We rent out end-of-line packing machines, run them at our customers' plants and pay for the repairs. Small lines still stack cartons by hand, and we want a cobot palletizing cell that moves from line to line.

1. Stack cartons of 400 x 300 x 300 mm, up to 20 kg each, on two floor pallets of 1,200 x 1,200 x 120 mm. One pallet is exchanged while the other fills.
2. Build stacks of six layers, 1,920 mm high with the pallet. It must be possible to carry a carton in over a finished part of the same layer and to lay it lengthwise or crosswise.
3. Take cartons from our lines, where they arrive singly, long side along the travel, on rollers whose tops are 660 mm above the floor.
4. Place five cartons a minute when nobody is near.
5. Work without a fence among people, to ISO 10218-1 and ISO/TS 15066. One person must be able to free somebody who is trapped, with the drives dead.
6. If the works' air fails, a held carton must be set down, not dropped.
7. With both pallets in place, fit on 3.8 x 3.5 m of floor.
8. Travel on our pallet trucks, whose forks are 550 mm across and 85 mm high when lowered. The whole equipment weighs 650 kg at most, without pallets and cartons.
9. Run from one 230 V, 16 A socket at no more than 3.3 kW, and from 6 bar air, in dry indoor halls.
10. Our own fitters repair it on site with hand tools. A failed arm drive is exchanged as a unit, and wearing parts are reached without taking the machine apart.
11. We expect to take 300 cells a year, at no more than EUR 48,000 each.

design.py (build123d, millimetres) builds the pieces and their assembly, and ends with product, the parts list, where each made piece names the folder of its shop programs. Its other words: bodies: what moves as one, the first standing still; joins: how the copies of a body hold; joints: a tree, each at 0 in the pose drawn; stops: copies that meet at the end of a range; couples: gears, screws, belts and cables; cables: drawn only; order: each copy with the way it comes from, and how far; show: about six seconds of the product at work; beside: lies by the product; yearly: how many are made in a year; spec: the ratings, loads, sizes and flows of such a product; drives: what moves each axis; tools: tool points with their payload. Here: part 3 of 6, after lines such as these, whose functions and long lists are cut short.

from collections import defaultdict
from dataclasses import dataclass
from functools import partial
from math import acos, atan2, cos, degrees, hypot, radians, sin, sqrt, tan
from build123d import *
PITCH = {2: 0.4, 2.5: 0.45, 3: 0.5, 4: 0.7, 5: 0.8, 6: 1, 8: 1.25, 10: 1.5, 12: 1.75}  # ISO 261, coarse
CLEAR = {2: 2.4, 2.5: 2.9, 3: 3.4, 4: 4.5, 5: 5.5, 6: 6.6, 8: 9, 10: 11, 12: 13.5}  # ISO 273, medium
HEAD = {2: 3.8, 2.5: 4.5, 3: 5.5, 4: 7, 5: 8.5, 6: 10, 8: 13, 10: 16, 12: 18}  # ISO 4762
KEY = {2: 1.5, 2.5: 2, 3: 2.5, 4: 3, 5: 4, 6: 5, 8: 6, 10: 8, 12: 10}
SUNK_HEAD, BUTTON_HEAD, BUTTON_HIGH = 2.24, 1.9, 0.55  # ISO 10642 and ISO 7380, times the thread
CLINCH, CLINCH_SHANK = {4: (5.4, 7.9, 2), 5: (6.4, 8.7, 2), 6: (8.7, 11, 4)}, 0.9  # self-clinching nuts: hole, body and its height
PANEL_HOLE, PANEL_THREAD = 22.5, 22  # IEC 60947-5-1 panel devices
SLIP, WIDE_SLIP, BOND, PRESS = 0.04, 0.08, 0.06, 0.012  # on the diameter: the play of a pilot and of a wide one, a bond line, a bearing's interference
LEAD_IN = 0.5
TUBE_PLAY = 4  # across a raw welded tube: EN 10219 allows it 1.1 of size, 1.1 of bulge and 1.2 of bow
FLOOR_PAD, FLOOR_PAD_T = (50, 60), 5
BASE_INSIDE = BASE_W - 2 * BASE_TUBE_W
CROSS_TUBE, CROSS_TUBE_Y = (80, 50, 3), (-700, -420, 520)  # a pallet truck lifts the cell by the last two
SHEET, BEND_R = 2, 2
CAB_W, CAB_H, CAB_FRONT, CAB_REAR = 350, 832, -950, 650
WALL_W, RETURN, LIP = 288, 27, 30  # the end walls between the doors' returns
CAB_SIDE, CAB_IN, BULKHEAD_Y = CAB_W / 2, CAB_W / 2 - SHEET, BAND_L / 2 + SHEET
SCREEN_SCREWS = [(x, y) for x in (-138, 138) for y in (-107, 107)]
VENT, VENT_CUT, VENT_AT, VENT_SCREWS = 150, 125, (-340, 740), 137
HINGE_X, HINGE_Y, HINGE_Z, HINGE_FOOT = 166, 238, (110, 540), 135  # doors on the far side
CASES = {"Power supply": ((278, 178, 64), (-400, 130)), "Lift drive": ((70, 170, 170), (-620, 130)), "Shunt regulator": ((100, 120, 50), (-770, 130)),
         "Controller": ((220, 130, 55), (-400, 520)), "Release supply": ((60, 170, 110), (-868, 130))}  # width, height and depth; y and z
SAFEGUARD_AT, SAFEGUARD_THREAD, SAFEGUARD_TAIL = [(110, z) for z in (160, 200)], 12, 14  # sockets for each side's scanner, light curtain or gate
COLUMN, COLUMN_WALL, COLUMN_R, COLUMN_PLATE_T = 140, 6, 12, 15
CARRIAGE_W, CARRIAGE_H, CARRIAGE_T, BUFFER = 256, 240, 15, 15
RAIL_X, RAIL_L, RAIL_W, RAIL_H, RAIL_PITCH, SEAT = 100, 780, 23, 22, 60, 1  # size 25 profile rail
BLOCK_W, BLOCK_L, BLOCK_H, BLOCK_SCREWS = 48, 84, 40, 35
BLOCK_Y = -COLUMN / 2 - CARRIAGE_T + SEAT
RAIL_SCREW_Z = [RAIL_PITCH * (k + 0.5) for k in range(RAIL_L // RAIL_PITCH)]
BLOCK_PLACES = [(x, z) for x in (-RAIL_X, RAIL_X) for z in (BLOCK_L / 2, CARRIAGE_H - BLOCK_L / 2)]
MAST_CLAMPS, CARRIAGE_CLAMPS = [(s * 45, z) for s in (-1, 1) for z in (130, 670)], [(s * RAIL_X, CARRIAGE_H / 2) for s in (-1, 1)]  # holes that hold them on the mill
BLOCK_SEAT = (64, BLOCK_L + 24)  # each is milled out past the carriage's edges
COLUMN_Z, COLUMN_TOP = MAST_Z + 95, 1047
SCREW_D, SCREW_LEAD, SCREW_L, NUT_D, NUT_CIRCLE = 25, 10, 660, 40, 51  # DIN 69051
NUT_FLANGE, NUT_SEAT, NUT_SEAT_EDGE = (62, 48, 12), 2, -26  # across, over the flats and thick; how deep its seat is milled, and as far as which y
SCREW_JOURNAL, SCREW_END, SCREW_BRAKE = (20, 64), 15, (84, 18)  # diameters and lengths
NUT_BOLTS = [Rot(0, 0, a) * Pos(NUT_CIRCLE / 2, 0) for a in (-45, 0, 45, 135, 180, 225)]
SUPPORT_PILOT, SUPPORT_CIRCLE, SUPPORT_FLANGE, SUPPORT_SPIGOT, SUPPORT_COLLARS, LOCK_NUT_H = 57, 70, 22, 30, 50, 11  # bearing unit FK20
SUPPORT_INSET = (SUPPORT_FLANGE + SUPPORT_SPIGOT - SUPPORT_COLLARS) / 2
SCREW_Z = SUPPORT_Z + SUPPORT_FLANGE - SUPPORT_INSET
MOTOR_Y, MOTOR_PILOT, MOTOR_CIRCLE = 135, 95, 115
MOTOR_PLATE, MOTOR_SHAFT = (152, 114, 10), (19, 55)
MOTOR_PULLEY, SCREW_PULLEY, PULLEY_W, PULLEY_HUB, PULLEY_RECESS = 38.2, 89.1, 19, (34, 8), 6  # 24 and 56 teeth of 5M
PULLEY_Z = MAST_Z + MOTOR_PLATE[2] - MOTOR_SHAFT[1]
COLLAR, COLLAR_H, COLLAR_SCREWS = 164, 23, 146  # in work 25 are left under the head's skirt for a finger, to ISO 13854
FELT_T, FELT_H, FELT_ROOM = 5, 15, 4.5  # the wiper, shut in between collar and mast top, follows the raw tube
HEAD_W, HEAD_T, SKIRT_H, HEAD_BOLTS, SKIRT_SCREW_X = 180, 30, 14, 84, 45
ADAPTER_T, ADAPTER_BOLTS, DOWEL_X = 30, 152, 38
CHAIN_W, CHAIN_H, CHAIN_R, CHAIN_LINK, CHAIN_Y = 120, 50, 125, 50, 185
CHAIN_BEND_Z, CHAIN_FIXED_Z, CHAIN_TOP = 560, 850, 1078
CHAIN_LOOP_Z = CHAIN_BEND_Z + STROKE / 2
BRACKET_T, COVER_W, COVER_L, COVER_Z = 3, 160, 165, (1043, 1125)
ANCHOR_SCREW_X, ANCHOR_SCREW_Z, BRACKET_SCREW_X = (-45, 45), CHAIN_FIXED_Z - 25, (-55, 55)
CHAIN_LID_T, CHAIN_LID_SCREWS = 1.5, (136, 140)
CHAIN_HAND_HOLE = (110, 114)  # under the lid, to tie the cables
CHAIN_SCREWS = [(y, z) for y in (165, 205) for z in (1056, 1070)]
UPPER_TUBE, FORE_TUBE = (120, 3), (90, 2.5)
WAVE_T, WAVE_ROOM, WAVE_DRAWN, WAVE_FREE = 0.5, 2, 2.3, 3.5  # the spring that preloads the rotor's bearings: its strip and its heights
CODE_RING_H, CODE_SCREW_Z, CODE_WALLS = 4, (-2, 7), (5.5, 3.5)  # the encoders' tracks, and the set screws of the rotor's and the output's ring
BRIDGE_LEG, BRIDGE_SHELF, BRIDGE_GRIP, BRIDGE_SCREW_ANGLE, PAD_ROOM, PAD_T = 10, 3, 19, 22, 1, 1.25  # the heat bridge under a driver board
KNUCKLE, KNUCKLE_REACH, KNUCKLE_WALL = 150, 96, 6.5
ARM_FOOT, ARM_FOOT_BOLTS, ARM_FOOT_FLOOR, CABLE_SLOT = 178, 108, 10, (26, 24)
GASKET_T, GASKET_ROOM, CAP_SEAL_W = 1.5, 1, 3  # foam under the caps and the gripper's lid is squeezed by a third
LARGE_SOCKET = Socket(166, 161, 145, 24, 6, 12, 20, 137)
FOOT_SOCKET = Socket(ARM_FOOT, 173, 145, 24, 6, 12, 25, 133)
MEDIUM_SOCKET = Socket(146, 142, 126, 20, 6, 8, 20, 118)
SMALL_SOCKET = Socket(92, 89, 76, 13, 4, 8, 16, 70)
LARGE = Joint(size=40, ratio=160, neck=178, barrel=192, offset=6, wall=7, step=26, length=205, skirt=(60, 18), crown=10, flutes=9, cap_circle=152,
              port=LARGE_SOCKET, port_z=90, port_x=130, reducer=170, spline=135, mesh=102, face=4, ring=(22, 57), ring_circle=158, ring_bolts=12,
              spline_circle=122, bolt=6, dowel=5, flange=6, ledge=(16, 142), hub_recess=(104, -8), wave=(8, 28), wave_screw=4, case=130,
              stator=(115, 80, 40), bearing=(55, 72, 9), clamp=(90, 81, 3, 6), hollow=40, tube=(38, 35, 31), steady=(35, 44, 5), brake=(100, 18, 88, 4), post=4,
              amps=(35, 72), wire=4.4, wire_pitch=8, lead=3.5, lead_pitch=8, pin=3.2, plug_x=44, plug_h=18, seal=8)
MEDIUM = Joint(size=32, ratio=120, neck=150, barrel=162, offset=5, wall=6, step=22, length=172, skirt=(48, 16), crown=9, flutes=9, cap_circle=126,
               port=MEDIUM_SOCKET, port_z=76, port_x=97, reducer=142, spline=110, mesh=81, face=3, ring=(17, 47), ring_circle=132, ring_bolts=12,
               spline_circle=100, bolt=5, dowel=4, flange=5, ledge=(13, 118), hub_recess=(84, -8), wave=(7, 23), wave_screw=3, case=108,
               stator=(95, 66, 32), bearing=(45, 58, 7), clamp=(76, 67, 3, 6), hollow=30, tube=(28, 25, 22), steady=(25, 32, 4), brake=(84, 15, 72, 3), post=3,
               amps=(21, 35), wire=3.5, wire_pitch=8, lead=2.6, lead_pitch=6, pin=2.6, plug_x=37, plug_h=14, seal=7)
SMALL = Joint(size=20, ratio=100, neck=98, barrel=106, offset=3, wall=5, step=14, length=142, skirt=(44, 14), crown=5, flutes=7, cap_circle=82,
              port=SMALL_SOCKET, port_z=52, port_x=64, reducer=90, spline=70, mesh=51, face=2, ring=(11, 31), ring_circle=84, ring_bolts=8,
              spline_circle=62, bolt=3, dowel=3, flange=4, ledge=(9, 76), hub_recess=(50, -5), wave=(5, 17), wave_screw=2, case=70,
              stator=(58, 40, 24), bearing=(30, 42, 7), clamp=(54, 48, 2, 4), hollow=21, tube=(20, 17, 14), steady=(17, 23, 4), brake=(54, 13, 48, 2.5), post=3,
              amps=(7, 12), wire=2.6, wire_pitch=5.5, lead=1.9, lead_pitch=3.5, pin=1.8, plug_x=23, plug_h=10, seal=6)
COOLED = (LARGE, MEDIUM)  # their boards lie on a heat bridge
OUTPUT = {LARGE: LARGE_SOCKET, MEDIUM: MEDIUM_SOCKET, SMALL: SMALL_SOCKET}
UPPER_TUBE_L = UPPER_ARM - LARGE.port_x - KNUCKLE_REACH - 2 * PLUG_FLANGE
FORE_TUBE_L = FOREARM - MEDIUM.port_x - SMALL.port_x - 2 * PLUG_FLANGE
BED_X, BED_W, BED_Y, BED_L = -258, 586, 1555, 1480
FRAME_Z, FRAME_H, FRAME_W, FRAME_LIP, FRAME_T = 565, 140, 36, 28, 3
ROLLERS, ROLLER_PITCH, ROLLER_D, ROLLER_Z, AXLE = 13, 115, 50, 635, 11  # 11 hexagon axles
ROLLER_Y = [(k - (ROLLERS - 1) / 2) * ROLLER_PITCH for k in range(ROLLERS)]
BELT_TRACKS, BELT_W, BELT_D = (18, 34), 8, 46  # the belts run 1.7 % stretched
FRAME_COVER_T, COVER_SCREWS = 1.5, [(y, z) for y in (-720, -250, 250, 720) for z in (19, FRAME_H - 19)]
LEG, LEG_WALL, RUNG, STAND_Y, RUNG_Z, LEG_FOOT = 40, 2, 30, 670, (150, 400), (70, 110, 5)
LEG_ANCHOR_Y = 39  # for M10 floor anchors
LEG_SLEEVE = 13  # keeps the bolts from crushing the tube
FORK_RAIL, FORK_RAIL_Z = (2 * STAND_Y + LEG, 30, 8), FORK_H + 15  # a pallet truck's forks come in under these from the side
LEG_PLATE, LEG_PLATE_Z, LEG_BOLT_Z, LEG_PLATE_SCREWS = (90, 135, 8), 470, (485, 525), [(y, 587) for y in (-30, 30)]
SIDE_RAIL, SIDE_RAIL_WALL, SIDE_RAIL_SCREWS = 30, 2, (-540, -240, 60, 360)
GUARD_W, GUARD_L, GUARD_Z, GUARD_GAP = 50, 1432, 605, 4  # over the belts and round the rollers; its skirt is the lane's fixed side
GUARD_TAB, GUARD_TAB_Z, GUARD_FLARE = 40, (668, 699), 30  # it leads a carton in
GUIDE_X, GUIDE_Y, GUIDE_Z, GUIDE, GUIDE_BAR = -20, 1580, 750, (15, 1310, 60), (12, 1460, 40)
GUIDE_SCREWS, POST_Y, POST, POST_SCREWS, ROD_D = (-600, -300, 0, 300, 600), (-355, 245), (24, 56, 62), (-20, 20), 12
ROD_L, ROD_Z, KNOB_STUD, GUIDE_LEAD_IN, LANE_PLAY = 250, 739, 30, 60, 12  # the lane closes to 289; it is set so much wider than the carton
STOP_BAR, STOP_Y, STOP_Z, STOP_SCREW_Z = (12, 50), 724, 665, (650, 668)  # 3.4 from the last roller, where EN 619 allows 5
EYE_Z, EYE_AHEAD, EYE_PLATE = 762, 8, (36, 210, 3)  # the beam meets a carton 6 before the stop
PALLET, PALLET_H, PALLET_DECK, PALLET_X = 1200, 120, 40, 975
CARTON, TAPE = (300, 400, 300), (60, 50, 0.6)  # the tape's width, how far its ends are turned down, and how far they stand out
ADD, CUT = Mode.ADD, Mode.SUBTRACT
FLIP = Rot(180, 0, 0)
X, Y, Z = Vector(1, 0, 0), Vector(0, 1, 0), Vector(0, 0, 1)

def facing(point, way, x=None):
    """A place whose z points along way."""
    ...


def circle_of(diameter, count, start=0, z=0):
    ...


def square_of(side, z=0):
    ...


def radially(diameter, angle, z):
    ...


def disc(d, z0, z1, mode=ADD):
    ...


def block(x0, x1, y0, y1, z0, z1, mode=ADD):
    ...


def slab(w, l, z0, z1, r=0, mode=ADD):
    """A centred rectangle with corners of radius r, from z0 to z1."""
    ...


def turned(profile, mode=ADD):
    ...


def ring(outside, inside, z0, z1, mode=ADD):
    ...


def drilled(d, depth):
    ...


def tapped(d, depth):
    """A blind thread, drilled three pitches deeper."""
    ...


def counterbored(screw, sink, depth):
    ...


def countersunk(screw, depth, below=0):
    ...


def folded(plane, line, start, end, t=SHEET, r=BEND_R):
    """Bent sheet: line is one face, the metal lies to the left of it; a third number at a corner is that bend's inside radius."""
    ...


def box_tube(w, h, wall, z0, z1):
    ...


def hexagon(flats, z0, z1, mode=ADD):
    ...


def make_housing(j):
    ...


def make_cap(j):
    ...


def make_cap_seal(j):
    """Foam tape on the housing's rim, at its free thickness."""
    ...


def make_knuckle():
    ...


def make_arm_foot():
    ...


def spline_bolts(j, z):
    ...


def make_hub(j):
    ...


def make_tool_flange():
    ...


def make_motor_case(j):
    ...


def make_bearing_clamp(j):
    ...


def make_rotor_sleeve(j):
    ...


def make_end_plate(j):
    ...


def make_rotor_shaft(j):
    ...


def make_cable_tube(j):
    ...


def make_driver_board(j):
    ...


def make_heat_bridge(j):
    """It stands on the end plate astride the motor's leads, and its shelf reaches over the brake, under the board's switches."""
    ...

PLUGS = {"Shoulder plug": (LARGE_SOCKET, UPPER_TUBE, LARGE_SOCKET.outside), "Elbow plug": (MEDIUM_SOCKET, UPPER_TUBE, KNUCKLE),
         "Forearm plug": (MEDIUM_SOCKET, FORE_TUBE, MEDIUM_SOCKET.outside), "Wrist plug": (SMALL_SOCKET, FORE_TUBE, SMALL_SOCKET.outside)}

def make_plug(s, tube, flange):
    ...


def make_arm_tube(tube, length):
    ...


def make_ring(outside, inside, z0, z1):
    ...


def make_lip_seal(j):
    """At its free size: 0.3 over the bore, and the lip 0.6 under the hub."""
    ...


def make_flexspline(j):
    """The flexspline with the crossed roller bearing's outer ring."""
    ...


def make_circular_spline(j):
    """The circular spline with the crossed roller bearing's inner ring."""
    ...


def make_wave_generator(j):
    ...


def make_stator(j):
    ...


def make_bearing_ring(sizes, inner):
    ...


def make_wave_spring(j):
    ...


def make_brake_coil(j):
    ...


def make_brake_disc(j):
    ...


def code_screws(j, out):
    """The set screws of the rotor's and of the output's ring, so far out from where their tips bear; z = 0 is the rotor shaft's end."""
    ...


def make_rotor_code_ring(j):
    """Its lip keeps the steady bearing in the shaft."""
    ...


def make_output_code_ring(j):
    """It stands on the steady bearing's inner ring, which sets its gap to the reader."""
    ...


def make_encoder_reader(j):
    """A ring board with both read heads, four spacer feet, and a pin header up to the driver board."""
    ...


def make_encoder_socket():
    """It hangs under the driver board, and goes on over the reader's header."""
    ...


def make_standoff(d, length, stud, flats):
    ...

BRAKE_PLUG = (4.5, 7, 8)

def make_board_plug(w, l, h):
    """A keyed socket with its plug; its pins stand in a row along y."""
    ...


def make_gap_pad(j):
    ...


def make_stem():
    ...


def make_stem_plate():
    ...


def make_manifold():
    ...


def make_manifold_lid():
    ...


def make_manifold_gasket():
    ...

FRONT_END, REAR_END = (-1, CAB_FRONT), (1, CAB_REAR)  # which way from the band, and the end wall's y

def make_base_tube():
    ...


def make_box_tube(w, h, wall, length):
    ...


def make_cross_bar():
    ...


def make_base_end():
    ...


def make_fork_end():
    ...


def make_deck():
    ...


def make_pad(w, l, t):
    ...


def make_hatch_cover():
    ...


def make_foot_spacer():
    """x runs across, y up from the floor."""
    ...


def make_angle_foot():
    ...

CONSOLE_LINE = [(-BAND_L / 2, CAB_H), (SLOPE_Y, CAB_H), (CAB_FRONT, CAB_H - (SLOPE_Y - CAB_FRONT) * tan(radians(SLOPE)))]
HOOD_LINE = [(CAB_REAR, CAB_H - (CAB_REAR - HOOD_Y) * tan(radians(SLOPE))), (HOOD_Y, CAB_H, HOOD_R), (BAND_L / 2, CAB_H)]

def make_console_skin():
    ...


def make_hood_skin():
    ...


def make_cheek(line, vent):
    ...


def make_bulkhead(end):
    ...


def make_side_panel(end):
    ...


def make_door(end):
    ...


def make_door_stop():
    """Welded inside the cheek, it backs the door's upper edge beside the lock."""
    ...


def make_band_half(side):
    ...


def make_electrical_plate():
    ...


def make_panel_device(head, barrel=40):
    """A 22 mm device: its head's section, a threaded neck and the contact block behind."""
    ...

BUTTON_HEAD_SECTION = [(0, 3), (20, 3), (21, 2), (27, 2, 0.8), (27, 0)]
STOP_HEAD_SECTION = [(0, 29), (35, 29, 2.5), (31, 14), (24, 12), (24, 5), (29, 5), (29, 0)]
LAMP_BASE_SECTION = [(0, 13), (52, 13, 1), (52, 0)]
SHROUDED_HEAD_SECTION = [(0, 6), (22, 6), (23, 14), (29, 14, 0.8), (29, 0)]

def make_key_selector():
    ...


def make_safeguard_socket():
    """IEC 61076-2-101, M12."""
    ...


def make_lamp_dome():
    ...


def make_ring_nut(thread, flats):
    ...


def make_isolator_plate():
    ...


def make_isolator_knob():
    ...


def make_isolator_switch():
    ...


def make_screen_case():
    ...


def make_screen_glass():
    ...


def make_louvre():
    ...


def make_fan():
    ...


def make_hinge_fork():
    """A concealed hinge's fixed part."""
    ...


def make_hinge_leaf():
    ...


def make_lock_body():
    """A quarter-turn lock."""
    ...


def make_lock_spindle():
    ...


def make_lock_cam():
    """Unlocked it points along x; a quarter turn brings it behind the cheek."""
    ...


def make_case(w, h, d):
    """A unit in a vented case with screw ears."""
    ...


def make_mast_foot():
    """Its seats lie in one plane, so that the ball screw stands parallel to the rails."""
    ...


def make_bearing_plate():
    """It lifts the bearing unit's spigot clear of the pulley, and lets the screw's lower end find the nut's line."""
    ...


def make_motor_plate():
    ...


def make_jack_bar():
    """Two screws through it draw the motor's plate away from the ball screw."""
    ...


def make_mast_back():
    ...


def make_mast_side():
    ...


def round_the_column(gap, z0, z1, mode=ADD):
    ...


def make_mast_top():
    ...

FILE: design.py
def make_wiper_collar():
    with BuildPart() as collar:
        slab(COLLAR, COLLAR, 0, COLLAR_H, 2)
        round_the_column(TUBE_PLAY / 2, 0, COLLAR_H, CUT)
        round_the_column(FELT_ROOM, 0, FELT_H, CUT)
        with Locations(*square_of(COLLAR_SCREWS, COLLAR_H)):
            counterbored(4, 5, COLLAR_H)
    return collar.part


def make_wiper_felt():
    """At its free thickness."""
    with BuildPart() as felt:
        round_the_column(FELT_ROOM, 0, FELT_H)
        round_the_column(FELT_ROOM - FELT_T, 0, FELT_H, CUT)
    return felt.part


def skirt_screws():
    """Set screws that centre the head on the column."""
    return [Rot(0, 0, a) * facing((COLLAR / 2, y, -SKIRT_H / 2), X) for a in (0, 90, 180, 270) for y in (-SKIRT_SCREW_X, SKIRT_SCREW_X)]


def make_column():
    with BuildPart() as column:
        box_tube(COLUMN, COLUMN, COLUMN_WALL, COLUMN_Z - COLUMN_TOP + COLUMN_PLATE_T, -COLUMN_PLATE_T)
    return column.part


def column_plate():
    """Butt-welded on the tube's end and dressed flush."""
    slab(COLUMN, COLUMN, 0, COLUMN_PLATE_T, COLUMN_R)


def make_column_cap():
    with BuildPart() as cap:
        column_plate()
        disc(30, 0, COLUMN_PLATE_T, CUT)
        with Locations(*square_of(HEAD_BOLTS, COLUMN_PLATE_T)):
            drilled(12, COLUMN_PLATE_T)
    return cap.part


def make_nut_plate():
    """The nut's seat and threads are machined after welding, from the carriage's block seats."""
    with BuildPart() as plate:
        column_plate()
        block(-COLUMN / 2, COLUMN / 2, NUT_SEAT_EDGE, COLUMN / 2, 0, NUT_SEAT, CUT)
        disc(NUT_D + 2, 0, COLUMN_PLATE_T, CUT)
        with Locations(*NUT_BOLTS):
            disc(6, 0, COLUMN_PLATE_T, CUT)
    return plate.part


def block_screws():
    return [facing((x, -COLUMN / 2, z), Y) * at for x, z in BLOCK_PLACES for at in square_of(BLOCK_SCREWS)]


def block_seats():
    """Their middles; each block bears on its seat's inner shoulder."""
    return [(x + (BLOCK_SEAT[0] - BLOCK_W) / 2 * x / RAIL_X, z) for x, z in BLOCK_PLACES]


def make_carriage():
    with BuildPart() as carriage:
        block(-CARRIAGE_W / 2, CARRIAGE_W / 2, BLOCK_Y - SEAT, -COLUMN / 2, 0, CARRIAGE_H)
        with Locations(*[facing((x, BLOCK_Y, z), -Y, X) for x, z in block_seats()]):
            slab(*BLOCK_SEAT, 0, SEAT, 10, CUT)
        with Locations(*block_screws(), *[facing((x, -COLUMN / 2, z), Y) for x, z in CARRIAGE_CLAMPS]):
            drilled(CLEAR[6], CARRIAGE_T)
    return carriage.part


def make_head():
    with BuildPart() as head:
        slab(HEAD_W, HEAD_W, 0, HEAD_T, 2)
        slab(COLLAR, COLLAR, -SKIRT_H, 0, 2)
        slab(COLUMN + TUBE_PLAY, COLUMN + TUBE_PLAY, -SKIRT_H, 0, COLUMN_R - 1, CUT)
        with Locations(*square_of(HEAD_BOLTS, HEAD_T)):
            counterbored(12, 13, HEAD_T)
        with Locations(*square_of(ADAPTER_BOLTS, HEAD_T)):
            tapped(10, 20)
        with Locations(*circle_of(2 * DOWEL_X, 2, 0, HEAD_T)):
            drilled(8, 12)
        with Locations(*skirt_screws()):
            drilled(5, (COLLAR - COLUMN) / 2)
        with Locations(*[facing((x, HEAD_W / 2, HEAD_T / 2), Y) for x in BRACKET_SCREW_X]):
            tapped(6, 15)
    return head.part


def make_adapter():
    with BuildPart() as adapter:
        slab(HEAD_W, HEAD_W, -ADAPTER_T, 0, 2)
        with Locations(*square_of(ADAPTER_BOLTS)):
            drilled(CLEAR[10], ADAPTER_T)
        with Locations(*circle_of(ARM_FOOT_BOLTS, 8, 22.5)):
            tapped(8, 18)
        with Locations(*circle_of(2 * DOWEL_X, 2)):
            drilled(8, ADAPTER_T)
        with Locations(*[facing((-45, -HEAD_W / 2, z), -Y) for z in (-7, -23)]):
            tapped(5, 10)
    return adapter.part


def chain_screws(across):
    return [facing((s * across / 2, y, z - COLUMN_TOP), X * s) for s in (-1, 1) for y, z in CHAIN_SCREWS]


def make_chain_bracket():
    half, front = COVER_W / 2 - BRACKET_T, HEAD_W / 2
    with BuildPart() as bracket:
        folded(Plane.XY, [(-half, front + 130), (-half, front), (half, front), (half, front + 130)], 0, HEAD_T + 2, BRACKET_T, BRACKET_T)
        with Locations(*chain_screws(2 * half)):
            drilled(CLEAR[5], BRACKET_T)
        with Locations(*[facing((x, front, HEAD_T / 2), -Y) for x in BRACKET_SCREW_X]):
            drilled(CLEAR[6], BRACKET_T)
    return bracket.part


CHAIN_LID_AT = Pos(0, (HEAD_W + COVER_L) / 2 - 1, COVER_Z[1] - COLUMN_TOP - CHAIN_LID_T)


def make_chain_cover():
    half, front, low, top = COVER_W / 2, HEAD_W / 2 + 1, COVER_Z[0] - COLUMN_TOP, CHAIN_LID_AT.position.Z
    rear, bend = HEAD_W / 2 + COVER_L, 2 * BRACKET_T
    with BuildPart() as cover:
        folded(Plane.XZ, [(half, low), (half, top), (-half, top), (-half, low)], bend + 1 - rear, -front, BRACKET_T, BRACKET_T)
        folded(Plane.YZ, [(rear, low), (rear, top), (rear - LIP, top)], bend + 1 - half, half - bend - 1, BRACKET_T, BRACKET_T)
        with Locations(*chain_screws(COVER_W)):
            drilled(CLEAR[5], BRACKET_T)
        with Locations(CHAIN_LID_AT):
            slab(*CHAIN_HAND_HOLE, -BRACKET_T, 0, 10, CUT)
            with GridLocations(*CHAIN_LID_SCREWS, 2, 2):
                drilled(4, BRACKET_T)
    return cover.part


def make_chain_lid():
    w, l = CHAIN_LID_SCREWS
    return make_flat_plate(w + 12, l + 12, CHAIN_LID_T, [(x * w / 2, y * l / 2, CLEAR[4]) for x in (-1, 1) for y in (-1, 1)])


CHAIN_FIXED_Y = CHAIN_Y + 2 * CHAIN_R
ANCHOR_Y = CHAIN_FIXED_Y + CHAIN_H / 2 + 5


def make_chain_anchor():
    span, screw_z = CAB_REAR - SHEET - ANCHOR_Y, ANCHOR_SCREW_Z - CHAIN_FIXED_Z
    with BuildPart() as anchor:
        folded(Plane.YZ, [(span, -40), (span, 0), (0, 0), (0, -40)], -CHAIN_W / 2, CHAIN_W / 2, BRACKET_T, BRACKET_T)
        for y, way, d in ((0, -Y, CLEAR[5]), (span, Y, CLINCH[5][0])):
            with Locations(*[facing((x, y, screw_z), way) for x in ANCHOR_SCREW_X]):
                drilled(d, BRACKET_T)
    return anchor.part


def make_rail():
    with BuildPart() as rail:
        block(-RAIL_W / 2, RAIL_W / 2, 0, RAIL_H, 0, RAIL_L)
        for side in (-1, 1):
            block(side * (RAIL_W / 2 - 3), side * RAIL_W, 8, 15, 0, RAIL_L, CUT)
        with Locations(*[facing((0, 0, z), -Y) for z in RAIL_SCREW_Z]):
            drilled(6, 13)
    return rail.part


def make_rail_block():
    with BuildPart() as runner:
        block(-BLOCK_W / 2, BLOCK_W / 2, 5.5, BLOCK_H, -BLOCK_L / 2, BLOCK_L / 2)
        block(-RAIL_W / 2 - 0.05, RAIL_W / 2 + 0.05, 0, RAIL_H + 0.05, -BLOCK_L, BLOCK_L, CUT)
        for side in (-1, 1):
            block(side * (RAIL_W / 2 - 2.95), side * (RAIL_W / 2 + 1), 8.05, 14.95, -BLOCK_L / 2, BLOCK_L / 2)
        with Locations(*[facing((0, BLOCK_H, 0), Y) * at for at in square_of(BLOCK_SCREWS)]):
            drilled(6, 9)
    return runner.part


def keyed(d, key, z0, z1, mode=ADD):
    """A shaft end with its DIN 6885 key on +y, or the hub's bore for it."""
    disc(d, z0, z1, mode)
    block(-key / 2, key / 2, 0, d / 2 + key / 2 - 0.5, z0, z1, mode)


SCREW_TAIL = PULLEY_Z - PULLEY_HUB[1] + 0.5 - SCREW_Z  # short of the pulley's hub, so that the end washer clamps that


def make_ball_screw():
    """z = 0 is the shoulder that sits on the support bearing; the brake is keyed on a plain seat above it."""
    journal, length = SCREW_JOURNAL
    with BuildPart() as screw:
        turned([(0, SCREW_L), (SCREW_D, SCREW_L, 1.5), (SCREW_D, 0), (journal, 0), (journal, -length), (0, -length)])
        keyed(SCREW_D, 6, 3, SCREW_BRAKE[1] - 2)
        keyed(SCREW_END, 5, SCREW_TAIL, -length)
        with Locations(Pos(0, 0, SCREW_TAIL) * FLIP):
            drilled(6, 16)
    return screw.part


def make_screw_brake_coil():
    outside, length = SCREW_BRAKE
    with BuildPart() as coil:
        turned([(38.4, 0), (outside, 0), (outside, length), (38.4, length), (38.4, 5.1), (60, 5.1), (60, 1.9), (38.4, 1.9)])
        with Locations(*circle_of(SUPPORT_CIRCLE, 4, 45, length)):
            drilled(CLEAR[6], length)
    return coil.part


def make_screw_brake_disc():
    with BuildPart() as brake_disc:
        turned([(0, 1.5), (38, 1.5), (38, 2), (59, 2), (59, 5), (38, 5), (38, SCREW_BRAKE[1]), (0, SCREW_BRAKE[1])])
        keyed(SCREW_D + SLIP, 6 + SLIP, 0, SCREW_BRAKE[1], CUT)
    return brake_disc.part


def make_ball_nut():
    across, flats, t = NUT_FLANGE
    with BuildPart() as nut:
        turned([(SCREW_D + 0.1, -t), (across, -t), (across, 0), (NUT_D, 0), (NUT_D, 73), (SCREW_D + 0.1, 73)])
        for side in (-1, 1):
            block(-across, across, side * flats / 2, side * across, -t, 0, CUT)
        with Locations(*NUT_BOLTS):
            drilled(CLEAR[6], t)
    return nut.part


def make_support_housing():
    with BuildPart() as support:
        slab(68, 68, 0, SUPPORT_FLANGE, 8)
        disc(SUPPORT_PILOT, -SUPPORT_SPIGOT, 0)
        disc(30.1, -SUPPORT_SPIGOT, SUPPORT_FLANGE, CUT)
        disc(36.1, -5, 5, CUT)
        with Locations((0, 0, -SUPPORT_SPIGOT), (0, 0, SUPPORT_FLANGE - 2)):
            disc(34, 0, 2, CUT)
        with Locations(*circle_of(SUPPORT_CIRCLE, 4, 45, SUPPORT_FLANGE)):
            drilled(CLEAR[6], SUPPORT_FLANGE)
    return support.part


def make_support_sleeve():
    with BuildPart() as sleeve:
        ring(30, 20, SUPPORT_INSET - SUPPORT_SPIGOT, SUPPORT_FLANGE - SUPPORT_INSET)
        ring(36, 29, -4.95, 4.95)
    return sleeve.part


def make_lift_motor():
    with BuildPart() as motor:
        slab(100, 100, 0, 10, 5)
        disc(MOTOR_PILOT, -3, 0)
        with BuildSketch(Plane.XY.offset(10)) as body:
            Rectangle(100, 100)
            chamfer(body.vertices(), 30)
        extrude(amount=130)
        disc(80, 140, 164)
        block(-30, 30, 50, 68, 105, 135)
        disc(19.2, -3, 60, CUT)
        with Locations(*circle_of(MOTOR_CIRCLE, 4, 45, 10)):
            drilled(CLEAR[8], 10)
    return motor.part


def make_lift_motor_shaft():
    d, length = MOTOR_SHAFT
    key_end = PULLEY_W + PULLEY_HUB[1] - length
    with BuildPart() as shaft:
        disc(d, key_end, 59.9)
        keyed(d, 6, -length, key_end)
        with Locations(Pos(0, 0, -length) * FLIP):
            drilled(6, 16)
    return shaft.part


def pulley_screw(across):
    return radially(across, 0, PULLEY_W + PULLEY_HUB[1] / 2)


def make_pulley(pitch_d, bore, key, flanged):
    outside, (hub, long) = pitch_d - 1.1, PULLEY_HUB
    with BuildPart() as pulley:
        disc(outside, 0, PULLEY_W)
        disc(hub, PULLEY_W, PULLEY_W + long)
        if flanged:
            with Locations((0, 0, 0), (0, 0, PULLEY_W - 1.5)):
                disc(outside + 6, 0, 1.5)
        else:  # the belt slides on over it, and the bearing's lock nut lies in it
            disc(hub, 0, PULLEY_RECESS, CUT)
        keyed(bore, key, 0, PULLEY_W + long, CUT)
        with Locations(pulley_screw(hub)):
            drilled(4, (hub - bore) / 2 + 1)
    return pulley.part


def make_belt(d0, d1, span, width, t):
    """A closed belt on two wheels, the second at y = span."""
    lean = (d0 - d1) / 2 / span
    with BuildPart() as belt:
        with BuildSketch():
            for more, mode in ((t, ADD), (0, CUT)):
                r0, r1, side = d0 / 2 + more, d1 / 2 + more, sqrt(1 - lean * lean)
                with BuildLine():
                    a = ThreePointArc((-r0 * side, r0 * lean), (0, -r0), (r0 * side, r0 * lean))
                    b = ThreePointArc((r1 * side, span + r1 * lean), (0, span + r1), (-r1 * side, span + r1 * lean))
                    Line(a @ 1, b @ 0)
                    Line(b @ 1, a @ 0)
                make_face(mode=mode)
        extrude(amount=width)
    return belt.part


def make_buffer():
    with BuildPart() as buffer:
        turned([(0, -10), (6, -10), (6, 0), (20, 0), (20, BUFFER, 2), (0, BUFFER)])
    return buffer.part


def chain_run(y, z0, z1):
    """Side links with a pair of cross bars at every half pitch."""
    for side in (-1, 1):
        block(side * (CHAIN_W / 2 - 8), side * CHAIN_W / 2, y - CHAIN_H / 2, y + CHAIN_H / 2, z0, z1)
    with Locations(*[(0, y + s * (CHAIN_H / 2 - 2), z) for z in range(int(z1) - 20, int(z0) + 10, -CHAIN_LINK // 2) for s in (-1, 1)]):
        Box(CHAIN_W - 8, 4, 14)


def make_chain_rising_run():
    """The links that stay straight over the whole stroke, with their end bracket; in the cell's heights."""
    with BuildPart() as chain:
        chain_run(CHAIN_Y, CHAIN_BEND_Z, CHAIN_TOP)
        for side in (-1, 1):
            block(side * (CHAIN_W / 2 - 8), side * (COVER_W / 2 - 2 * BRACKET_T), CHAIN_Y - 30, CHAIN_Y + 30, COLUMN_TOP + 2, CHAIN_TOP)
            with Locations(*[facing((side * CHAIN_W / 2, CHAIN_Y, z), X * side) for z in range(CHAIN_BEND_Z + 15, COLUMN_TOP - 10, CHAIN_LINK)]):
                drilled(20, 3)
        with Locations(*[Pos(0, 0, COLUMN_TOP) * at for at in chain_screws(COVER_W - 4 * BRACKET_T)]):
            drilled(5, 13)
    return chain.part


def make_chain_fixed_end():
    with BuildPart() as chain:
        chain_run(CHAIN_FIXED_Y, CHAIN_LOOP_Z, CHAIN_FIXED_Z)
        block(-CHAIN_W / 2, CHAIN_W / 2, ANCHOR_Y - 14, ANCHOR_Y, CHAIN_FIXED_Z - 38, CHAIN_FIXED_Z)
        with Locations(*[facing((x, ANCHOR_Y, ANCHOR_SCREW_Z), Y) for x in ANCHOR_SCREW_X]):
            drilled(5, 14)
    return chain.part


# ---------------------------------------------------------------- conveyor
def frame_nuts():
    """Inside the channel: what each set of clinch nuts holds, its thread and its places."""
    w, h, t = FRAME_W, FRAME_H, FRAME_T
    return {"legs": (6, [facing((t, s * STAND_Y + y, z - FRAME_Z), X) for s in (-1, 1) for y, z in LEG_PLATE_SCREWS]),
            "cover": (5, [facing((w - t, y, z), -X) for y, z in COVER_SCREWS]),
            "posts": (6, [facing((w / 2, y + dy, h - t), -Z) for y in POST_Y for dy in POST_SCREWS]),
            "rail": (5, [facing((w / 2, y, h - t), -Z) for y in SIDE_RAIL_SCREWS])}


def make_conveyor_frame():
    """x = 0 is the web's inner face, z = 0 the underside."""
    w, h, t = FRAME_W, FRAME_H, FRAME_T
    with BuildPart() as frame:
        folded(Plane.XZ, [(w, h - FRAME_LIP), (w, h), (0, h), (0, 0), (w, 0), (w, FRAME_LIP)], -BED_L / 2, BED_L / 2, t, t)
        with Locations(*[facing((0, y, ROLLER_Z - FRAME_Z), X, Y) for y in ROLLER_Y]):
            hexagon(AXLE + 0.3, 0, t, CUT)
        with Locations(*[facing((0, s * STOP_Y, z - FRAME_Z), -X) for s in (-1, 1) for z in STOP_SCREW_Z]):
            drilled(CLEAR[6], t)
        for d, places in frame_nuts().values():
            with Locations(*places):
                drilled(CLINCH[d][0], t)
    return frame.part


def make_flat_plate(w, l, t, holes, r=2):
    """A centred plate with holes (x, y, diameter)."""
    with BuildPart() as plate:
        with BuildSketch():
            RectangleRounded(w, l, r)
            for x, y, d in holes:
                with Locations((x, y)):
                    Circle(d / 2, mode=CUT)
        extrude(amount=t)
    return plate.part


def make_frame_cover():
    return make_flat_plate(BED_L, FRAME_H, FRAME_COVER_T, [(y, z - FRAME_H / 2, CLEAR[5]) for y, z in COVER_SCREWS])


LEG_PLATE_MIDDLE = LEG_PLATE_Z + LEG_PLATE[1] / 2
EYE_PLATE_MIDDLE = FRAME_Z + 6 + EYE_PLATE[1] / 2


def make_leg_plate():
    return make_flat_plate(*LEG_PLATE, [(y, z - LEG_PLATE_MIDDLE, CLEAR[6]) for y, z in LEG_PLATE_SCREWS] + [(0, z - LEG_PLATE_MIDDLE, 8) for z in LEG_BOLT_Z])


def make_fork_rail():
    return make_flat_plate(*FORK_RAIL, [(s * STAND_Y, 0, 8) for s in (-1, 1)])


def make_eye_plate():
    return make_flat_plate(*EYE_PLATE, [(0, FRAME_Z + z - EYE_PLATE_MIDDLE, CLEAR[5]) for _, z in COVER_SCREWS[:2]] + [(-EYE_AHEAD, EYE_Z - EYE_PLATE_MIDDLE, 12)], 4)


def make_leg_foot():
    return make_flat_plate(*LEG_FOOT, [(0, s * LEG_ANCHOR_Y, 12) for s in (-1, 1)], 3)

def make_leg():
    with BuildPart() as leg:
        box_tube(LEG, LEG, LEG_WALL, LEG_FOOT[2], FRAME_Z)
        with Locations(*[facing((LEG / 2, 0, z), X) for z in (*LEG_BOLT_Z, FORK_RAIL_Z)]):
            drilled(CLEAR[8], LEG)
            disc(LEG_SLEEVE + 0.25, -LEG, -LEG / 2, CUT)
    return leg.part


def make_side_rail():
    with BuildPart() as rail:
        with Locations(Rot(90, 0, 0)):
            slab(SIDE_RAIL, SIDE_RAIL, -BED_L / 2, BED_L / 2)
            slab(SIDE_RAIL - 2 * SIDE_RAIL_WALL, SIDE_RAIL - 2 * SIDE_RAIL_WALL, -BED_L / 2, BED_L / 2, mode=CUT)
        with Locations(*[(0, y, SIDE_RAIL / 2) for y in SIDE_RAIL_SCREWS]):
            counterbored(5, SIDE_RAIL / 2, SIDE_RAIL)
    return rail.part


def make_belt_guard():
    """x = 0 is the near frame's inner face, and cartons come from -y."""
    top, end = FRAME_Z + FRAME_H + SHEET, GUARD_L / 2
    knee = Vector(-GUARD_W, -end - 3)
    tip = knee + Vector(sin(radians(GUARD_FLARE)), -cos(radians(GUARD_FLARE))) * GUARD_TAB
    with BuildPart() as guard:
        folded(Plane.XZ, [(FRAME_W, top), (-GUARD_W, top), (-GUARD_W, GUARD_Z)], -end, end)
        folded(Plane.XY, [(-GUARD_W, 10 - end), (knee.X, knee.Y), (tip.X, tip.Y)], *GUARD_TAB_Z)
        with BuildSketch(Plane.YZ.offset(-GUARD_W)):
            with Locations(*[(y, ROLLER_Z - ROLLER_D) for y in ROLLER_Y]):
                SlotCenterToCenter(2 * ROLLER_D, ROLLER_D + 2 * GUARD_GAP, rotation=90)
            with Locations(*[(s * end, ROLLER_Z - ROLLER_D) for s in (-1, 1)]):
                Rectangle(2 * (end - ROLLER_Y[-1]), 3 * ROLLER_D + 2 * GUARD_GAP)
        extrude(amount=SHEET, mode=CUT)
        with Locations(*[(FRAME_W / 2, y, top) for y in SIDE_RAIL_SCREWS]):
            drilled(CLEAR[5], SHEET)
    return guard.part


def make_stop_bar():
    with BuildPart() as bar:
        Box(BED_W, *STOP_BAR)
        with Locations(*[facing((s * BED_W / 2, 0, z - STOP_Z), X * s) for s in (-1, 1) for z in STOP_SCREW_Z]):
            tapped(6, 15)
    return bar.part


def make_guide_strip():
    with BuildPart() as strip:
        Box(*GUIDE)
        split(bisect_by=Plane((GUIDE[0] / 2, GUIDE[1] / 2, 0), z_dir=(-sin(radians(GUIDE_LEAD_IN)), cos(radians(GUIDE_LEAD_IN)), 0)), keep=Keep.BOTTOM)
        with Locations(*[facing((GUIDE[0] / 2, y, 0), X) for y in GUIDE_SCREWS]):
            tapped(4, 10)
    return strip.part


def make_guide_bar():
    t = GUIDE_BAR[0]
    with BuildPart() as bar:
        Box(*GUIDE_BAR)
        with Locations(*[facing((t / 2, y, 0), X) for y in GUIDE_SCREWS]):
            drilled(CLEAR[4], t)
        with Locations(*[facing((-t / 2, BED_Y + y - GUIDE_Y, ROD_Z - GUIDE_Z), -X) for y in POST_Y]):
            countersunk(6, t, 0.2)
    return bar.part


def guide_rod_profile():
    return [(0, 0), (ROD_D, 0, LEAD_IN), (ROD_D, ROD_L, LEAD_IN), (0, ROD_L)]


def make_guide_rod():
    with BuildPart() as rod:
        turned(guide_rod_profile())
        with Locations(FLIP, Pos(0, 0, ROD_L)):
            tapped(6, 16)
    return rod.part


def make_guide_post():
    w, l, h = POST
    rod_z = ROD_Z - FRAME_Z - FRAME_H
    with BuildPart() as post:
        slab(w, l, 0, h)
        with Locations(facing((w / 2, 0, rod_z), X)):
            drilled(ROD_D + 0.1, w)
        with Locations((0, 0, h)):
            drilled(8, h - rod_z)
        with Locations(*[(0, y, h) for y in POST_SCREWS]):
            drilled(CLEAR[6], h)
    return post.part


def make_star_knob():
    """z = 0 is the tip of its M8 stud."""
    with BuildPart() as knob:
        turned([(0, 0), (8, 0, 1), (8, KNOB_STUD), (0, KNOB_STUD)])
        with Locations((0, 0, KNOB_STUD)):
            turned([(0, 0), (16, 0), (18, 17), (44, 19), (44, 30, 2.5), (0, 30)])
            with PolarLocations(25, 6):
                disc(15, 11, 31, CUT)
    return knob.part


def make_roller():
    """z = 0 is the near frame's inner face."""
    grooves = [p for z in BELT_TRACKS for p in ((ROLLER_D, z - 0.5), (BELT_D, z - 0.5), (BELT_D, z + BELT_W + 0.5), (ROLLER_D, z + BELT_W + 0.5))]
    with BuildPart() as roller:
        turned([(14.1, 5), (ROLLER_D, 5, 1), *grooves, (ROLLER_D, BED_W - 5, 1), (14.1, BED_W - 5)])
    return roller.part


def make_roller_axle():
    with BuildPart() as axle:
        hexagon(AXLE, -10, BED_W + 10)
        turned([(0, 0), (20, 0), (20, 4.9), (14, 4.9), (14, BED_W - 4.9), (20, BED_W - 4.9), (20, BED_W), (0, BED_W)])
    return axle.part


def make_pallet():
    with BuildPart() as pallet:
        slab(PALLET, PALLET, 0, PALLET_H)
        with PolarLocations(0, 4):
            block(150, 450, -PALLET, PALLET, 0, PALLET_H - PALLET_DECK, CUT)
    return pallet.part


def make_carton():
    w, l, h = CARTON
    with BuildPart() as carton:
        slab(w - 2, l - 2, 0, h)
        slab(w - 18, l - 18, 8, h - 8, mode=CUT)
        for end in (-1, 1):  # the flaps' open ends, on either side of the tape
            with Locations(*[(s * (w + TAPE[0]) / 4, end * l / 2, z) for s in (-1, 1) for z in (5, h - 5)]):
                Box((w - TAPE[0]) / 2, 12, 3, mode=CUT)
            with Locations(*[(0, end * (l / 2 - 1), z) for z in (TAPE[1] / 2, h - TAPE[1] / 2)]):
                Box(TAPE[0], 2 * TAPE[2], TAPE[1])
    return carton.part


# ---------------------------------------------------------------- standard fasteners
def make_screw(kind, d, length):
    with BuildPart() as screw:
        tip = [(0, -length), (d, -length, d / 10)]
        if kind == "ISO4762":
            top = d
            turned([*tip, (d, 0), (HEAD[d], 0), (HEAD[d], top, d / 12), (0, top)])
        elif kind == "ISO7380":
            top = BUTTON_HIGH * d
            turned([*tip, (d, 0), (BUTTON_HEAD * d, 0), (BUTTON_HEAD * d, 0.15 * top), (1.6 * d, 0.6 * top), (d, top), (0, top)])
        elif kind == "ISO10642":
            top = 0
            turned([*tip, (d, (d - SUNK_HEAD * d) / 2), (SUNK_HEAD * d, 0), (0, 0)])
        else:
            top = 0
            turned([*tip, (d, 0), (0, 0)])
        hexagon(KEY[d] * (1 if kind == "ISO4762" else 0.7), top - 0.42 * d, top, CUT)
    return screw.part


def make_clinch_nut(d):
    hole, body, high = CLINCH[d]
    with BuildPart() as nut:
        turned([(d, -CLINCH_SHANK), (hole, -CLINCH_SHANK), (hole, 0), (body, 0), (body, high), (d, high)])
    return nut.part


def make_dowel(d, length):
    with BuildPart() as dowel:
        turned([(0, 0), (d, 0, d / 10), (d, length, d / 10), (0, length)])
    return dowel.part


# ---------------------------------------------------------------- the list of pieces
PIECES, MAKERS, PLACES, BODIES = {}, {}, defaultdict(list), defaultdict(list)
JOINS, JOINTS, COUPLES, DRIVES, STOPS, CABLES = [], [], [], [], [], []
S235, DC01, ALU, CAST_ALU, ACETAL = "mild steel S235", "steel DC01", "aluminium 6061-T6", "aluminium A356", "acetal (POM)"
BLACK, GREY, WHITE, RED, DARK, ZINC, BRIGHT = "#1a1a1c paint", "#dcdcde paint", "#f0f0f2 paint", "#ee4436 paint", "#3a3a3e paint", "zinc steel", "aluminium"
RED_PLASTIC, RUBBER = "#e0302a plastic", "black rubber"


def made(name, maker, material, finish):
    MAKERS[name] = maker
    PIECES[name] = {"folder": name.lower().replace(" ", "_"), "material": material, "finish": finish}


def bought(name, maker, title, finish, material, grams=None, threads=(), **more):
    MAKERS[name] = maker
    PIECES[name] = {"bought": title, "finish": finish, "material": material, **({"grams": grams} if grams else {}), **more}
    if threads:
        PIECES[name]["threads"] = list(threads)
    return name


def thread(d, at, z0, z1, male=False, pitch=None):
    return {"male": male, "d": d, "pitch": pitch or PITCH[d], "from": tuple((at * Pos(0, 0, z0)).position), "to": tuple((at * Pos(0, 0, z1)).position)}


def threads_at(d, places, depth):
    return [thread(d, at, 0, -depth) for at in places]


def screw(d, length, kind="ISO4762"):
    name = {"ISO4762": "Cap screw", "ISO7380": "Button screw", "ISO10642": "Countersunk screw", "ISO4026": "Set screw"}[kind] + f" M{d:g}x{length:g}"
    MAKERS[name] = partial(make_screw, kind, d, length)
    PIECES[name] = {"bought": f"{kind} M{d:g}x{length:g}", "finish": "stainless steel" if kind in ("ISO7380", "ISO4026") else "blackened steel"}
    return name


button_screw, sunk_screw = partial(screw, kind="ISO7380"), partial(screw, kind="ISO10642")


def dowel(d, length):
    name = f"Dowel {d}x{length}"
    MAKERS[name], PIECES[name] = partial(make_dowel, d, length), {"bought": f"ISO2338 {d}x{length}"}
    return name


def clinch_nut(d):
    name = f"Clinch nut M{d}"
    MAKERS[name], PIECES[name] = partial(make_clinch_nut, d), {"bought": f"CLINCH M{d}", "finish": ZINC}
    return name


def standoff(d, length, stud, flats):
    return bought(f"Standoff M{d}x{length:g}", partial(make_standoff, d, length, stud, flats), f"hexagon spacer M{d} x {length:g}, male-female", "brass", "brass C360",
                  round(0.006 * flats ** 2 * length, 1), [thread(d, HERE, 0, -stud, True), thread(d, HERE, length, length - min(2.5 * d, length - 1))])


HERE = Location()
made("Base tube", make_base_tube, S235, BLACK)
made("Cross tube", partial(make_box_tube, *CROSS_TUBE, BASE_INSIDE), S235, BLACK)
made("Cross bar", make_cross_bar, S235, BLACK)
made("Base end", make_base_end, S235, BLACK)
made("Fork end", make_fork_end, S235, BLACK)
made("Deck", make_deck, S235, BLACK)
made("Hatch cover", make_hatch_cover, DC01, BLACK)
made("Floor pad", partial(make_pad, *FLOOR_PAD, FLOOR_PAD_T), S235, BLACK)
made("Foot spacer", make_foot_spacer, S235, BLACK)
made("Angle foot", make_angle_foot, S235, ZINC)
made("Console skin", make_console_skin, DC01, GREY)
made("Hood skin", make_hood_skin, DC01, GREY)
made("Console cheek", partial(make_cheek, CONSOLE_LINE, True), DC01, GREY)
made("Hood cheek", partial(make_cheek, HOOD_LINE, False), DC01, GREY)
for word, end in (("Front", FRONT_END), ("Rear", REAR_END)):
    made(f"{word} bulkhead", partial(make_bulkhead, end), DC01, GREY)
    made(f"{word} panel", partial(make_side_panel, end), DC01, GREY)
    made(f"{word} door", partial(make_door, end), DC01, GREY)
made("Door stop", make_door_stop, DC01, GREY)
made("Left band half", partial(make_band_half, -1), DC01, RED)
made("Right band half", partial(make_band_half, 1), DC01, RED)
made("Electrical plate", make_electrical_plate, "galvanised steel DX51D", ZINC)
made("Mast foot", make_mast_foot, S235, BLACK)
made("Mast back", make_mast_back, S235, BLACK)
made("Mast side", make_mast_side, S235, BLACK)
made("Mast top", make_mast_top, S235, BLACK)
made("Bearing plate", make_bearing_plate, S235, ZINC)
made("Motor plate", make_motor_plate, S235, ZINC)
made("Jack bar", make_jack_bar, S235, ZINC)
made("Wiper collar", make_wiper_collar, ACETAL, "#3a3a3e plastic")
made("Column", make_column, S235, DARK)
made("Column cap", make_column_cap, S235, DARK)
made("Nut plate", make_nut_plate, S235, DARK)
made("Carriage", make_carriage, S235, DARK)
made("Head", make_head, ALU, DARK)
made("Adapter", make_adapter, ALU, BRIGHT)
made("Chain bracket", make_chain_bracket, DC01, DARK)
made("Chain cover", make_chain_cover, DC01, DARK)
made("Chain lid", make_chain_lid, DC01, DARK)
made("Chain anchor", make_chain_anchor, DC01, DARK)
made("Arm foot", make_arm_foot, ALU, BRIGHT)
made("Knuckle", make_knuckle, CAST_ALU, BLACK)
made("Upper arm tube", partial(make_arm_tube, UPPER_TUBE, UPPER_TUBE_L), ALU, BRIGHT)
made("Forearm tube", partial(make_arm_tube, FORE_TUBE, FORE_TUBE_L), ALU, BRIGHT)
for name, sizes in PLUGS.items():
    made(name, partial(make_plug, *sizes), ALU, BLACK if name in ("Shoulder plug", "Forearm plug") else BRIGHT)
made("Tool flange", make_tool_flange, ALU, BRIGHT)
made("Stem", make_stem, ALU, BRIGHT)
made("Stem plate", make_stem_plate, ALU, BRIGHT)
made("Manifold", make_manifold, ALU, BRIGHT)
made("Manifold lid", make_manifold_lid, ALU, BRIGHT)
made("Manifold gasket", make_manifold_gasket, "foam", RUBBER)  # closed-cell EPDM
made("Conveyor frame", make_conveyor_frame, DC01, WHITE)
made("Frame cover", make_frame_cover, DC01, WHITE)
made("Leg", make_leg, S235, WHITE)
made("Rung", partial(make_box_tube, RUNG, RUNG, LEG_WALL, BED_W), S235, WHITE)
made("Leg foot", make_leg_foot, S235, WHITE)
made("Leg plate", make_leg_plate, S235, ZINC)
made("Fork rail", make_fork_rail, S235, ZINC)
made("Side rail", make_side_rail, ALU, BRIGHT)
made("Belt guard", make_belt_guard, "stainless steel 304", "stainless steel")
made("Stop bar", make_stop_bar, ALU, BRIGHT)
made("Guide strip", make_guide_strip, ACETAL, "#b4e050 plastic")
made("Guide bar", make_guide_bar, ALU, BRIGHT)
made("Guide rod", make_guide_rod, "stainless steel 303", "stainless steel")
made("Guide post", make_guide_post, ALU, BRIGHT)
made("Eye plate", make_eye_plate, DC01, ZINC)

# For each size: motor, brake torque, torque at the joint (rated, peak: the reducer's limits), and grams of flexspline, circular spline,
# wave generator, stator, magnet ring, brake and one ball bearing; those of such units
RATINGS = {LARGE: ("1 kW, 4.8 N m, 14 N m peak, 3300 rpm at most", 8, (586, 841), (2300, 1900, 900, 1350, 350, 750, 80)),
           MEDIUM: ("750 W, 3 N m, 9 N m peak, 3100 rpm at most", 5, (281, 459), (1250, 1000, 450, 720, 200, 430, 40)),
           SMALL: ("400 W, 1.1 N m, 3.2 N m peak, 3600 rpm at most", 1.2, (64, 107), (330, 240, 120, 230, 35, 150, 26))}
STEADY_GRAMS, BUS_AMPS = {LARGE: 15, MEDIUM: 7, SMALL: 4}, {LARGE: 60, MEDIUM: 40, SMALL: 20}  # no socket is weaker than the breaker or fuse before it
BASE_RATIO, BASE_TORQUE = 100, (364, 738)  # the base's reducer is the faster one of size 40: 180 degrees a second at 3030 rpm


def reducer(j, ratio):
    """Flexspline, circular spline and wave generator."""
    title, grams = f"hollow strain wave reducer size {j.size}, {ratio}:1, with crossed roller bearing", RATINGS[j][3]
    word = f"{j.size}" if ratio == j.ratio else f"{j.size} fast"
    return (bought(f"Flexspline {word}", partial(make_flexspline, j), title, "steel", "alloy steel 42CrMo4", grams[0]),
            bought(f"Circular spline {word}", partial(make_circular_spline, j), title, "steel", "alloy steel 42CrMo4", grams[1],
                   threads_at(j.bolt, [at * FLIP for at in spline_bolts(j, j.face)], 3 * j.bolt)),
            bought(f"Wave generator {word}", partial(make_wave_generator, j), title, "steel", "alloy steel 42CrMo4", grams[2]))


for j, (motor, brake, _, grams) in RATINGS.items():
    n, (bore, outside, width) = j.size, j.bearing
    made(f"Housing {n}", partial(make_housing, j), CAST_ALU, BLACK)
    made(f"Cap {n}", partial(make_cap, j), "ABS", RED_PLASTIC)
    made(f"Hub {n}", partial(make_hub, j), ALU, BRIGHT)
    made(f"Motor case {n}", partial(make_motor_case, j), ALU, BRIGHT)
    made(f"Bearing clamp {n}", partial(make_bearing_clamp, j), ALU, BRIGHT)
    made(f"Rotor sleeve {n}", partial(make_rotor_sleeve, j), ALU, BRIGHT)
    made(f"End plate {n}", partial(make_end_plate, j), ALU, BRIGHT)
    made(f"Rotor shaft {n}", partial(make_rotor_shaft, j), "steel C45", "steel")
    made(f"Cable tube {n}", partial(make_cable_tube, j), ALU, BRIGHT)
    made(f"Driver board {n}", partial(make_driver_board, j), "FR4", "green plastic")
    title = f"frameless brushless motor {j.stator[0]} x {j.stator[2]}, 48 V, {motor}"
    bought(f"Stator {n}", partial(make_stator, j), title, "copper", "electrical steel M270-35A", grams[3])
    bought(f"Magnet ring {n}", partial(make_ring, j.stator[1] - 1, j.rotor_seat, 0, j.stator[2] - 8), title, "nickel", "steel C45", grams[4])
    title = f"spring-applied hollow friction brake {brake} N m, 48 V 10 W"
    bought(f"Brake coil {n}", partial(make_brake_coil, j), title, ZINC, "steel C45", round(0.85 * grams[5]))
    bought(f"Brake disc {n}", partial(make_brake_disc, j), title, "blackened steel", "steel C45", round(0.15 * grams[5]))
    title = f"deep groove ball bearing 68{bore // 5:02d}-2RS, {bore} x {outside} x {width}"
    bought(f"Bearing inner ring {n}", partial(make_bearing_ring, j.bearing, True), title, "steel", "bearing steel 100Cr6", round(0.45 * grams[6]))
    bought(f"Bearing outer ring {n}", partial(make_bearing_ring, j.bearing, False), title, "steel", "bearing steel 100Cr6", round(0.55 * grams[6]))
    bought(f"Wave spring {n}", partial(make_wave_spring, j), f"wave spring washer for a bearing of {outside}, {WAVE_T} thick, {WAVE_FREE} free", "blackened steel", "spring steel", flexible=True)
    title = f"sealed thin ball bearing 67{max(3, j.steady[0] // 5):02d}-2RS, " + " x ".join(map(str, j.steady))
    for word, inner in (("inner", True), ("outer", False)):
        bought(f"Steady {word} ring {n}", partial(make_bearing_ring, j.steady, inner), title, "steel", "bearing steel 100Cr6", STEADY_GRAMS[j] / 2)
    rotor_screw, output_screw = code_screws(j, CODE_WALLS)
    bought(f"Rotor code ring {n}", partial(make_rotor_code_ring, j), f"incremental encoder ring {j.code_ring}, with set screw hub", "blackened steel", ALU, n // 2,
           threads_at(3, [rotor_screw], CODE_WALLS[0]))
    bought(f"Output code ring {n}", partial(make_output_code_ring, j), f"absolute encoder ring {j.code_ring - 8}, 19 bit, with set screw hub", "brass", ALU, n // 3,
           threads_at(3, [output_screw], CODE_WALLS[1]))
    bought(f"Encoder reader {n}", partial(make_encoder_reader, j), f"twin encoder reader 3.3 V with safety telegram, PL d, size {n}", "#20409a plastic", "PA6-GF30", n // 2)
    bought(f"Bus plug {n}", partial(make_board_plug, 2 * j.pin + 3, 2 * (j.wire_pitch + j.pin) + 2, j.plug_h), f"keyed board socket with plug, 2 power + 4 signal, {BUS_AMPS[j]} A",
           "yellow plastic", "PA6 V0", j.plug_h // 2)
    bought(f"Motor plug {n}", partial(make_board_plug, j.lead_pitch + 1, 3 * j.lead_pitch + 1, j.plug_h), f"keyed board socket with plug, 3 poles, {j.amps[0]} A, {j.amps[1]} A peak",
           "yellow plastic", "PA6 V0", j.plug_h // 2)
    bought(f"Cap seal {n}", partial(make_cap_seal, j), f"self-adhesive EPDM foam tape {CAP_SEAL_W} x {GASKET_T}", RUBBER, "foam")
    if j in COOLED:
        made(f"Heat bridge {n}", partial(make_heat_bridge, j), ALU, BRIGHT)
        bought(f"Gap pad {n}", partial(make_gap_pad, j), f"insulating thermal gap pad {PAD_T}, 5 W/mK", "#8890a0 rubber", "silicone")
    bought(f"Lip seal {n}", partial(make_lip_seal, j), f"radial shaft seal {OUTPUT[j].bore} x {j.reducer} x {j.seal}",
           RUBBER, "rubber NBR", n)
bought("Brake plug", partial(make_board_plug, *BRAKE_PLUG), "keyed board socket with plug, 2 poles, 2 A", "white plastic", "PA6 V0", 1)
bought("Encoder socket", make_encoder_socket, "board-to-board socket, 6 poles", "black plastic", "PA6 V0")
BANDS = {"Foot band": (FOOT_SOCKET, ARM_FOOT, "#d4d2d2 rubber"), "Shoulder band": (LARGE_SOCKET, LARGE_SOCKET.outside, RUBBER), "Collar band": (MEDIUM_SOCKET, KNUCKLE, "#d4d2d2 rubber"),
         "Elbow band": (MEDIUM_SOCKET, KNUCKLE, RUBBER), "Forearm band": (MEDIUM_SOCKET, MEDIUM_SOCKET.outside, RUBBER), "Wrist band": (SMALL_SOCKET, SMALL_SOCKET.outside, RUBBER)}
for name, (s, outside, finish) in BANDS.items():
    bought(name, partial(make_ring, outside, s.band_seat, -s.depth, 0), f"elastic flat sealing ring {s.band_seat} x {outside} x {s.depth}", finish, "rubber EPDM",
           round(0.0018 * outside * (outside - s.band_seat) * s.depth))

NECK = [thread(PANEL_THREAD, HERE, 0, -14, True, 1)]
for colour, finish in (("Green", "#30c060 plastic"), ("Red", RED_PLASTIC), ("Yellow", "#e4e040 plastic")):
    bought(f"{colour} button", partial(make_panel_device, BUTTON_HEAD_SECTION), f"flush push button 22 mm, 24 V, {colour.lower()}", finish, "PA6 V0", 30, NECK)
bought("Stop button", partial(make_panel_device, STOP_HEAD_SECTION), "emergency stop button 22 mm, two break contacts", RED_PLASTIC, "PA6 V0", 60, NECK)
bought("Release button", partial(make_panel_device, SHROUDED_HEAD_SECTION), "shrouded hold-to-run push button 22 mm, 48 V 2 A", "#2050b0 plastic", "PA6 V0", 35, NECK)
bought("Release selector", make_key_selector, "key selector switch 22 mm, off and five ways, 48 V 2 A, with a contact that is closed at off", "black plastic", "PA6 V0", 70, NECK)
bought("Safeguard socket", make_safeguard_socket, "panel socket M12, 8 poles, 24 V 2 A", "nickel", "brass C360", 20, [thread(SAFEGUARD_THREAD, HERE, 0, -SAFEGUARD_TAIL, True, 1)])
bought("Lamp base", partial(make_panel_device, LAMP_BASE_SECTION), "dome signal lamp 50 mm, 24 V 1 W", "black plastic", "PC V0", 50, NECK)
bought("Lamp dome", make_lamp_dome, "dome signal lamp 50 mm, 24 V 1 W", "#e81810 plastic", "PC V0", 20)
bought("Ring nut", partial(make_ring_nut, PANEL_THREAD, 27), "panel nut M22 x 1", "black plastic", "PA6-GF30", 3, [thread(PANEL_THREAD, HERE, 0, -5, pitch=1)])
title = "main switch 230 V 25 A, two poles, lockable"
bought("Isolator plate", make_isolator_plate, title, "#d8c810 plastic", "PA6 V0", 40, NECK)
bought("Isolator knob", make_isolator_knob, title, "#b01818 plastic", "PA6 V0", 25)
bought("Isolator switch", make_isolator_switch, "contact block for a main switch, 230 V 25 A", "grey plastic", "PA6 V0", 140, [thread(PANEL_THREAD, HERE, -SHEET, -16, pitch=1)])
title = "touchscreen panel 12.1 inch, 24 V 15 W, with M4 inserts"
bought("Screen case", make_screen_case, title, "#96969a plastic", "PC-ABS V0", 1300, threads_at(4, [Pos(x, y) * FLIP for x, y in SCREEN_SCREWS], 7))
bought("Screen glass", make_screen_glass, title, "#f8f8fa plastic", "glass", 300)
title = "filter fan 150 x 150, 24 V 5 W"
bought("Louvre", make_louvre, title, "#e2e2e4 plastic", "ABS V0", 130, threads_at(4, [at * FLIP for at in square_of(VENT_SCREWS)], 9))
bought("Fan", make_fan, title, "black plastic", "PBT-GF30 V0", 170)
title = "concealed cabinet hinge, weld-on leaf"
bought("Hinge fork", make_hinge_fork, title, ZINC, S235, 70, threads_at(5, [facing((HINGE_FOOT - HINGE_X, HINGE_Y - BULKHEAD_Y, z), Y) for z in (-9, 9)], 12))
bought("Hinge leaf", make_hinge_leaf, title, "steel", S235, 30)
bought("Lock body", make_lock_body, "quarter-turn cabinet lock", "chrome", "zinc", 45, NECK)
bought("Lock spindle", make_lock_spindle, "quarter-turn cabinet lock", "chrome", "zinc", 15, [thread(5, HERE, -19, -8)])
bought("Lock cam", make_lock_cam, "cranked cam 48 for a cabinet lock", ZINC, S235, 28)
for name, title, finish, grams in (("Power supply", "switching supply 230 V to 48 V, 3000 W, with overload shutdown", BRIGHT, 4000), ("Lift drive", "servo drive 230 V 1 kW with safe torque off and brake output", "#303438 plastic", 1600),
                                   ("Shunt regulator", "regeneration clamp 48 V, 300 W, 3 kW for 2 s", BRIGHT, 700), ("Controller", "motion controller 24 V 30 W, CAN and EtherCAT", "#404850 paint", 1400),
                                   ("Release supply", "buffer supply 24 V to 48 V 1 A, fused, with sealed lead battery 1.2 Ah", "#404850 paint", 1600)):
    bought(name, partial(make_case, *CASES[name][0]), title, finish, "aluminium 5052-H32", grams)
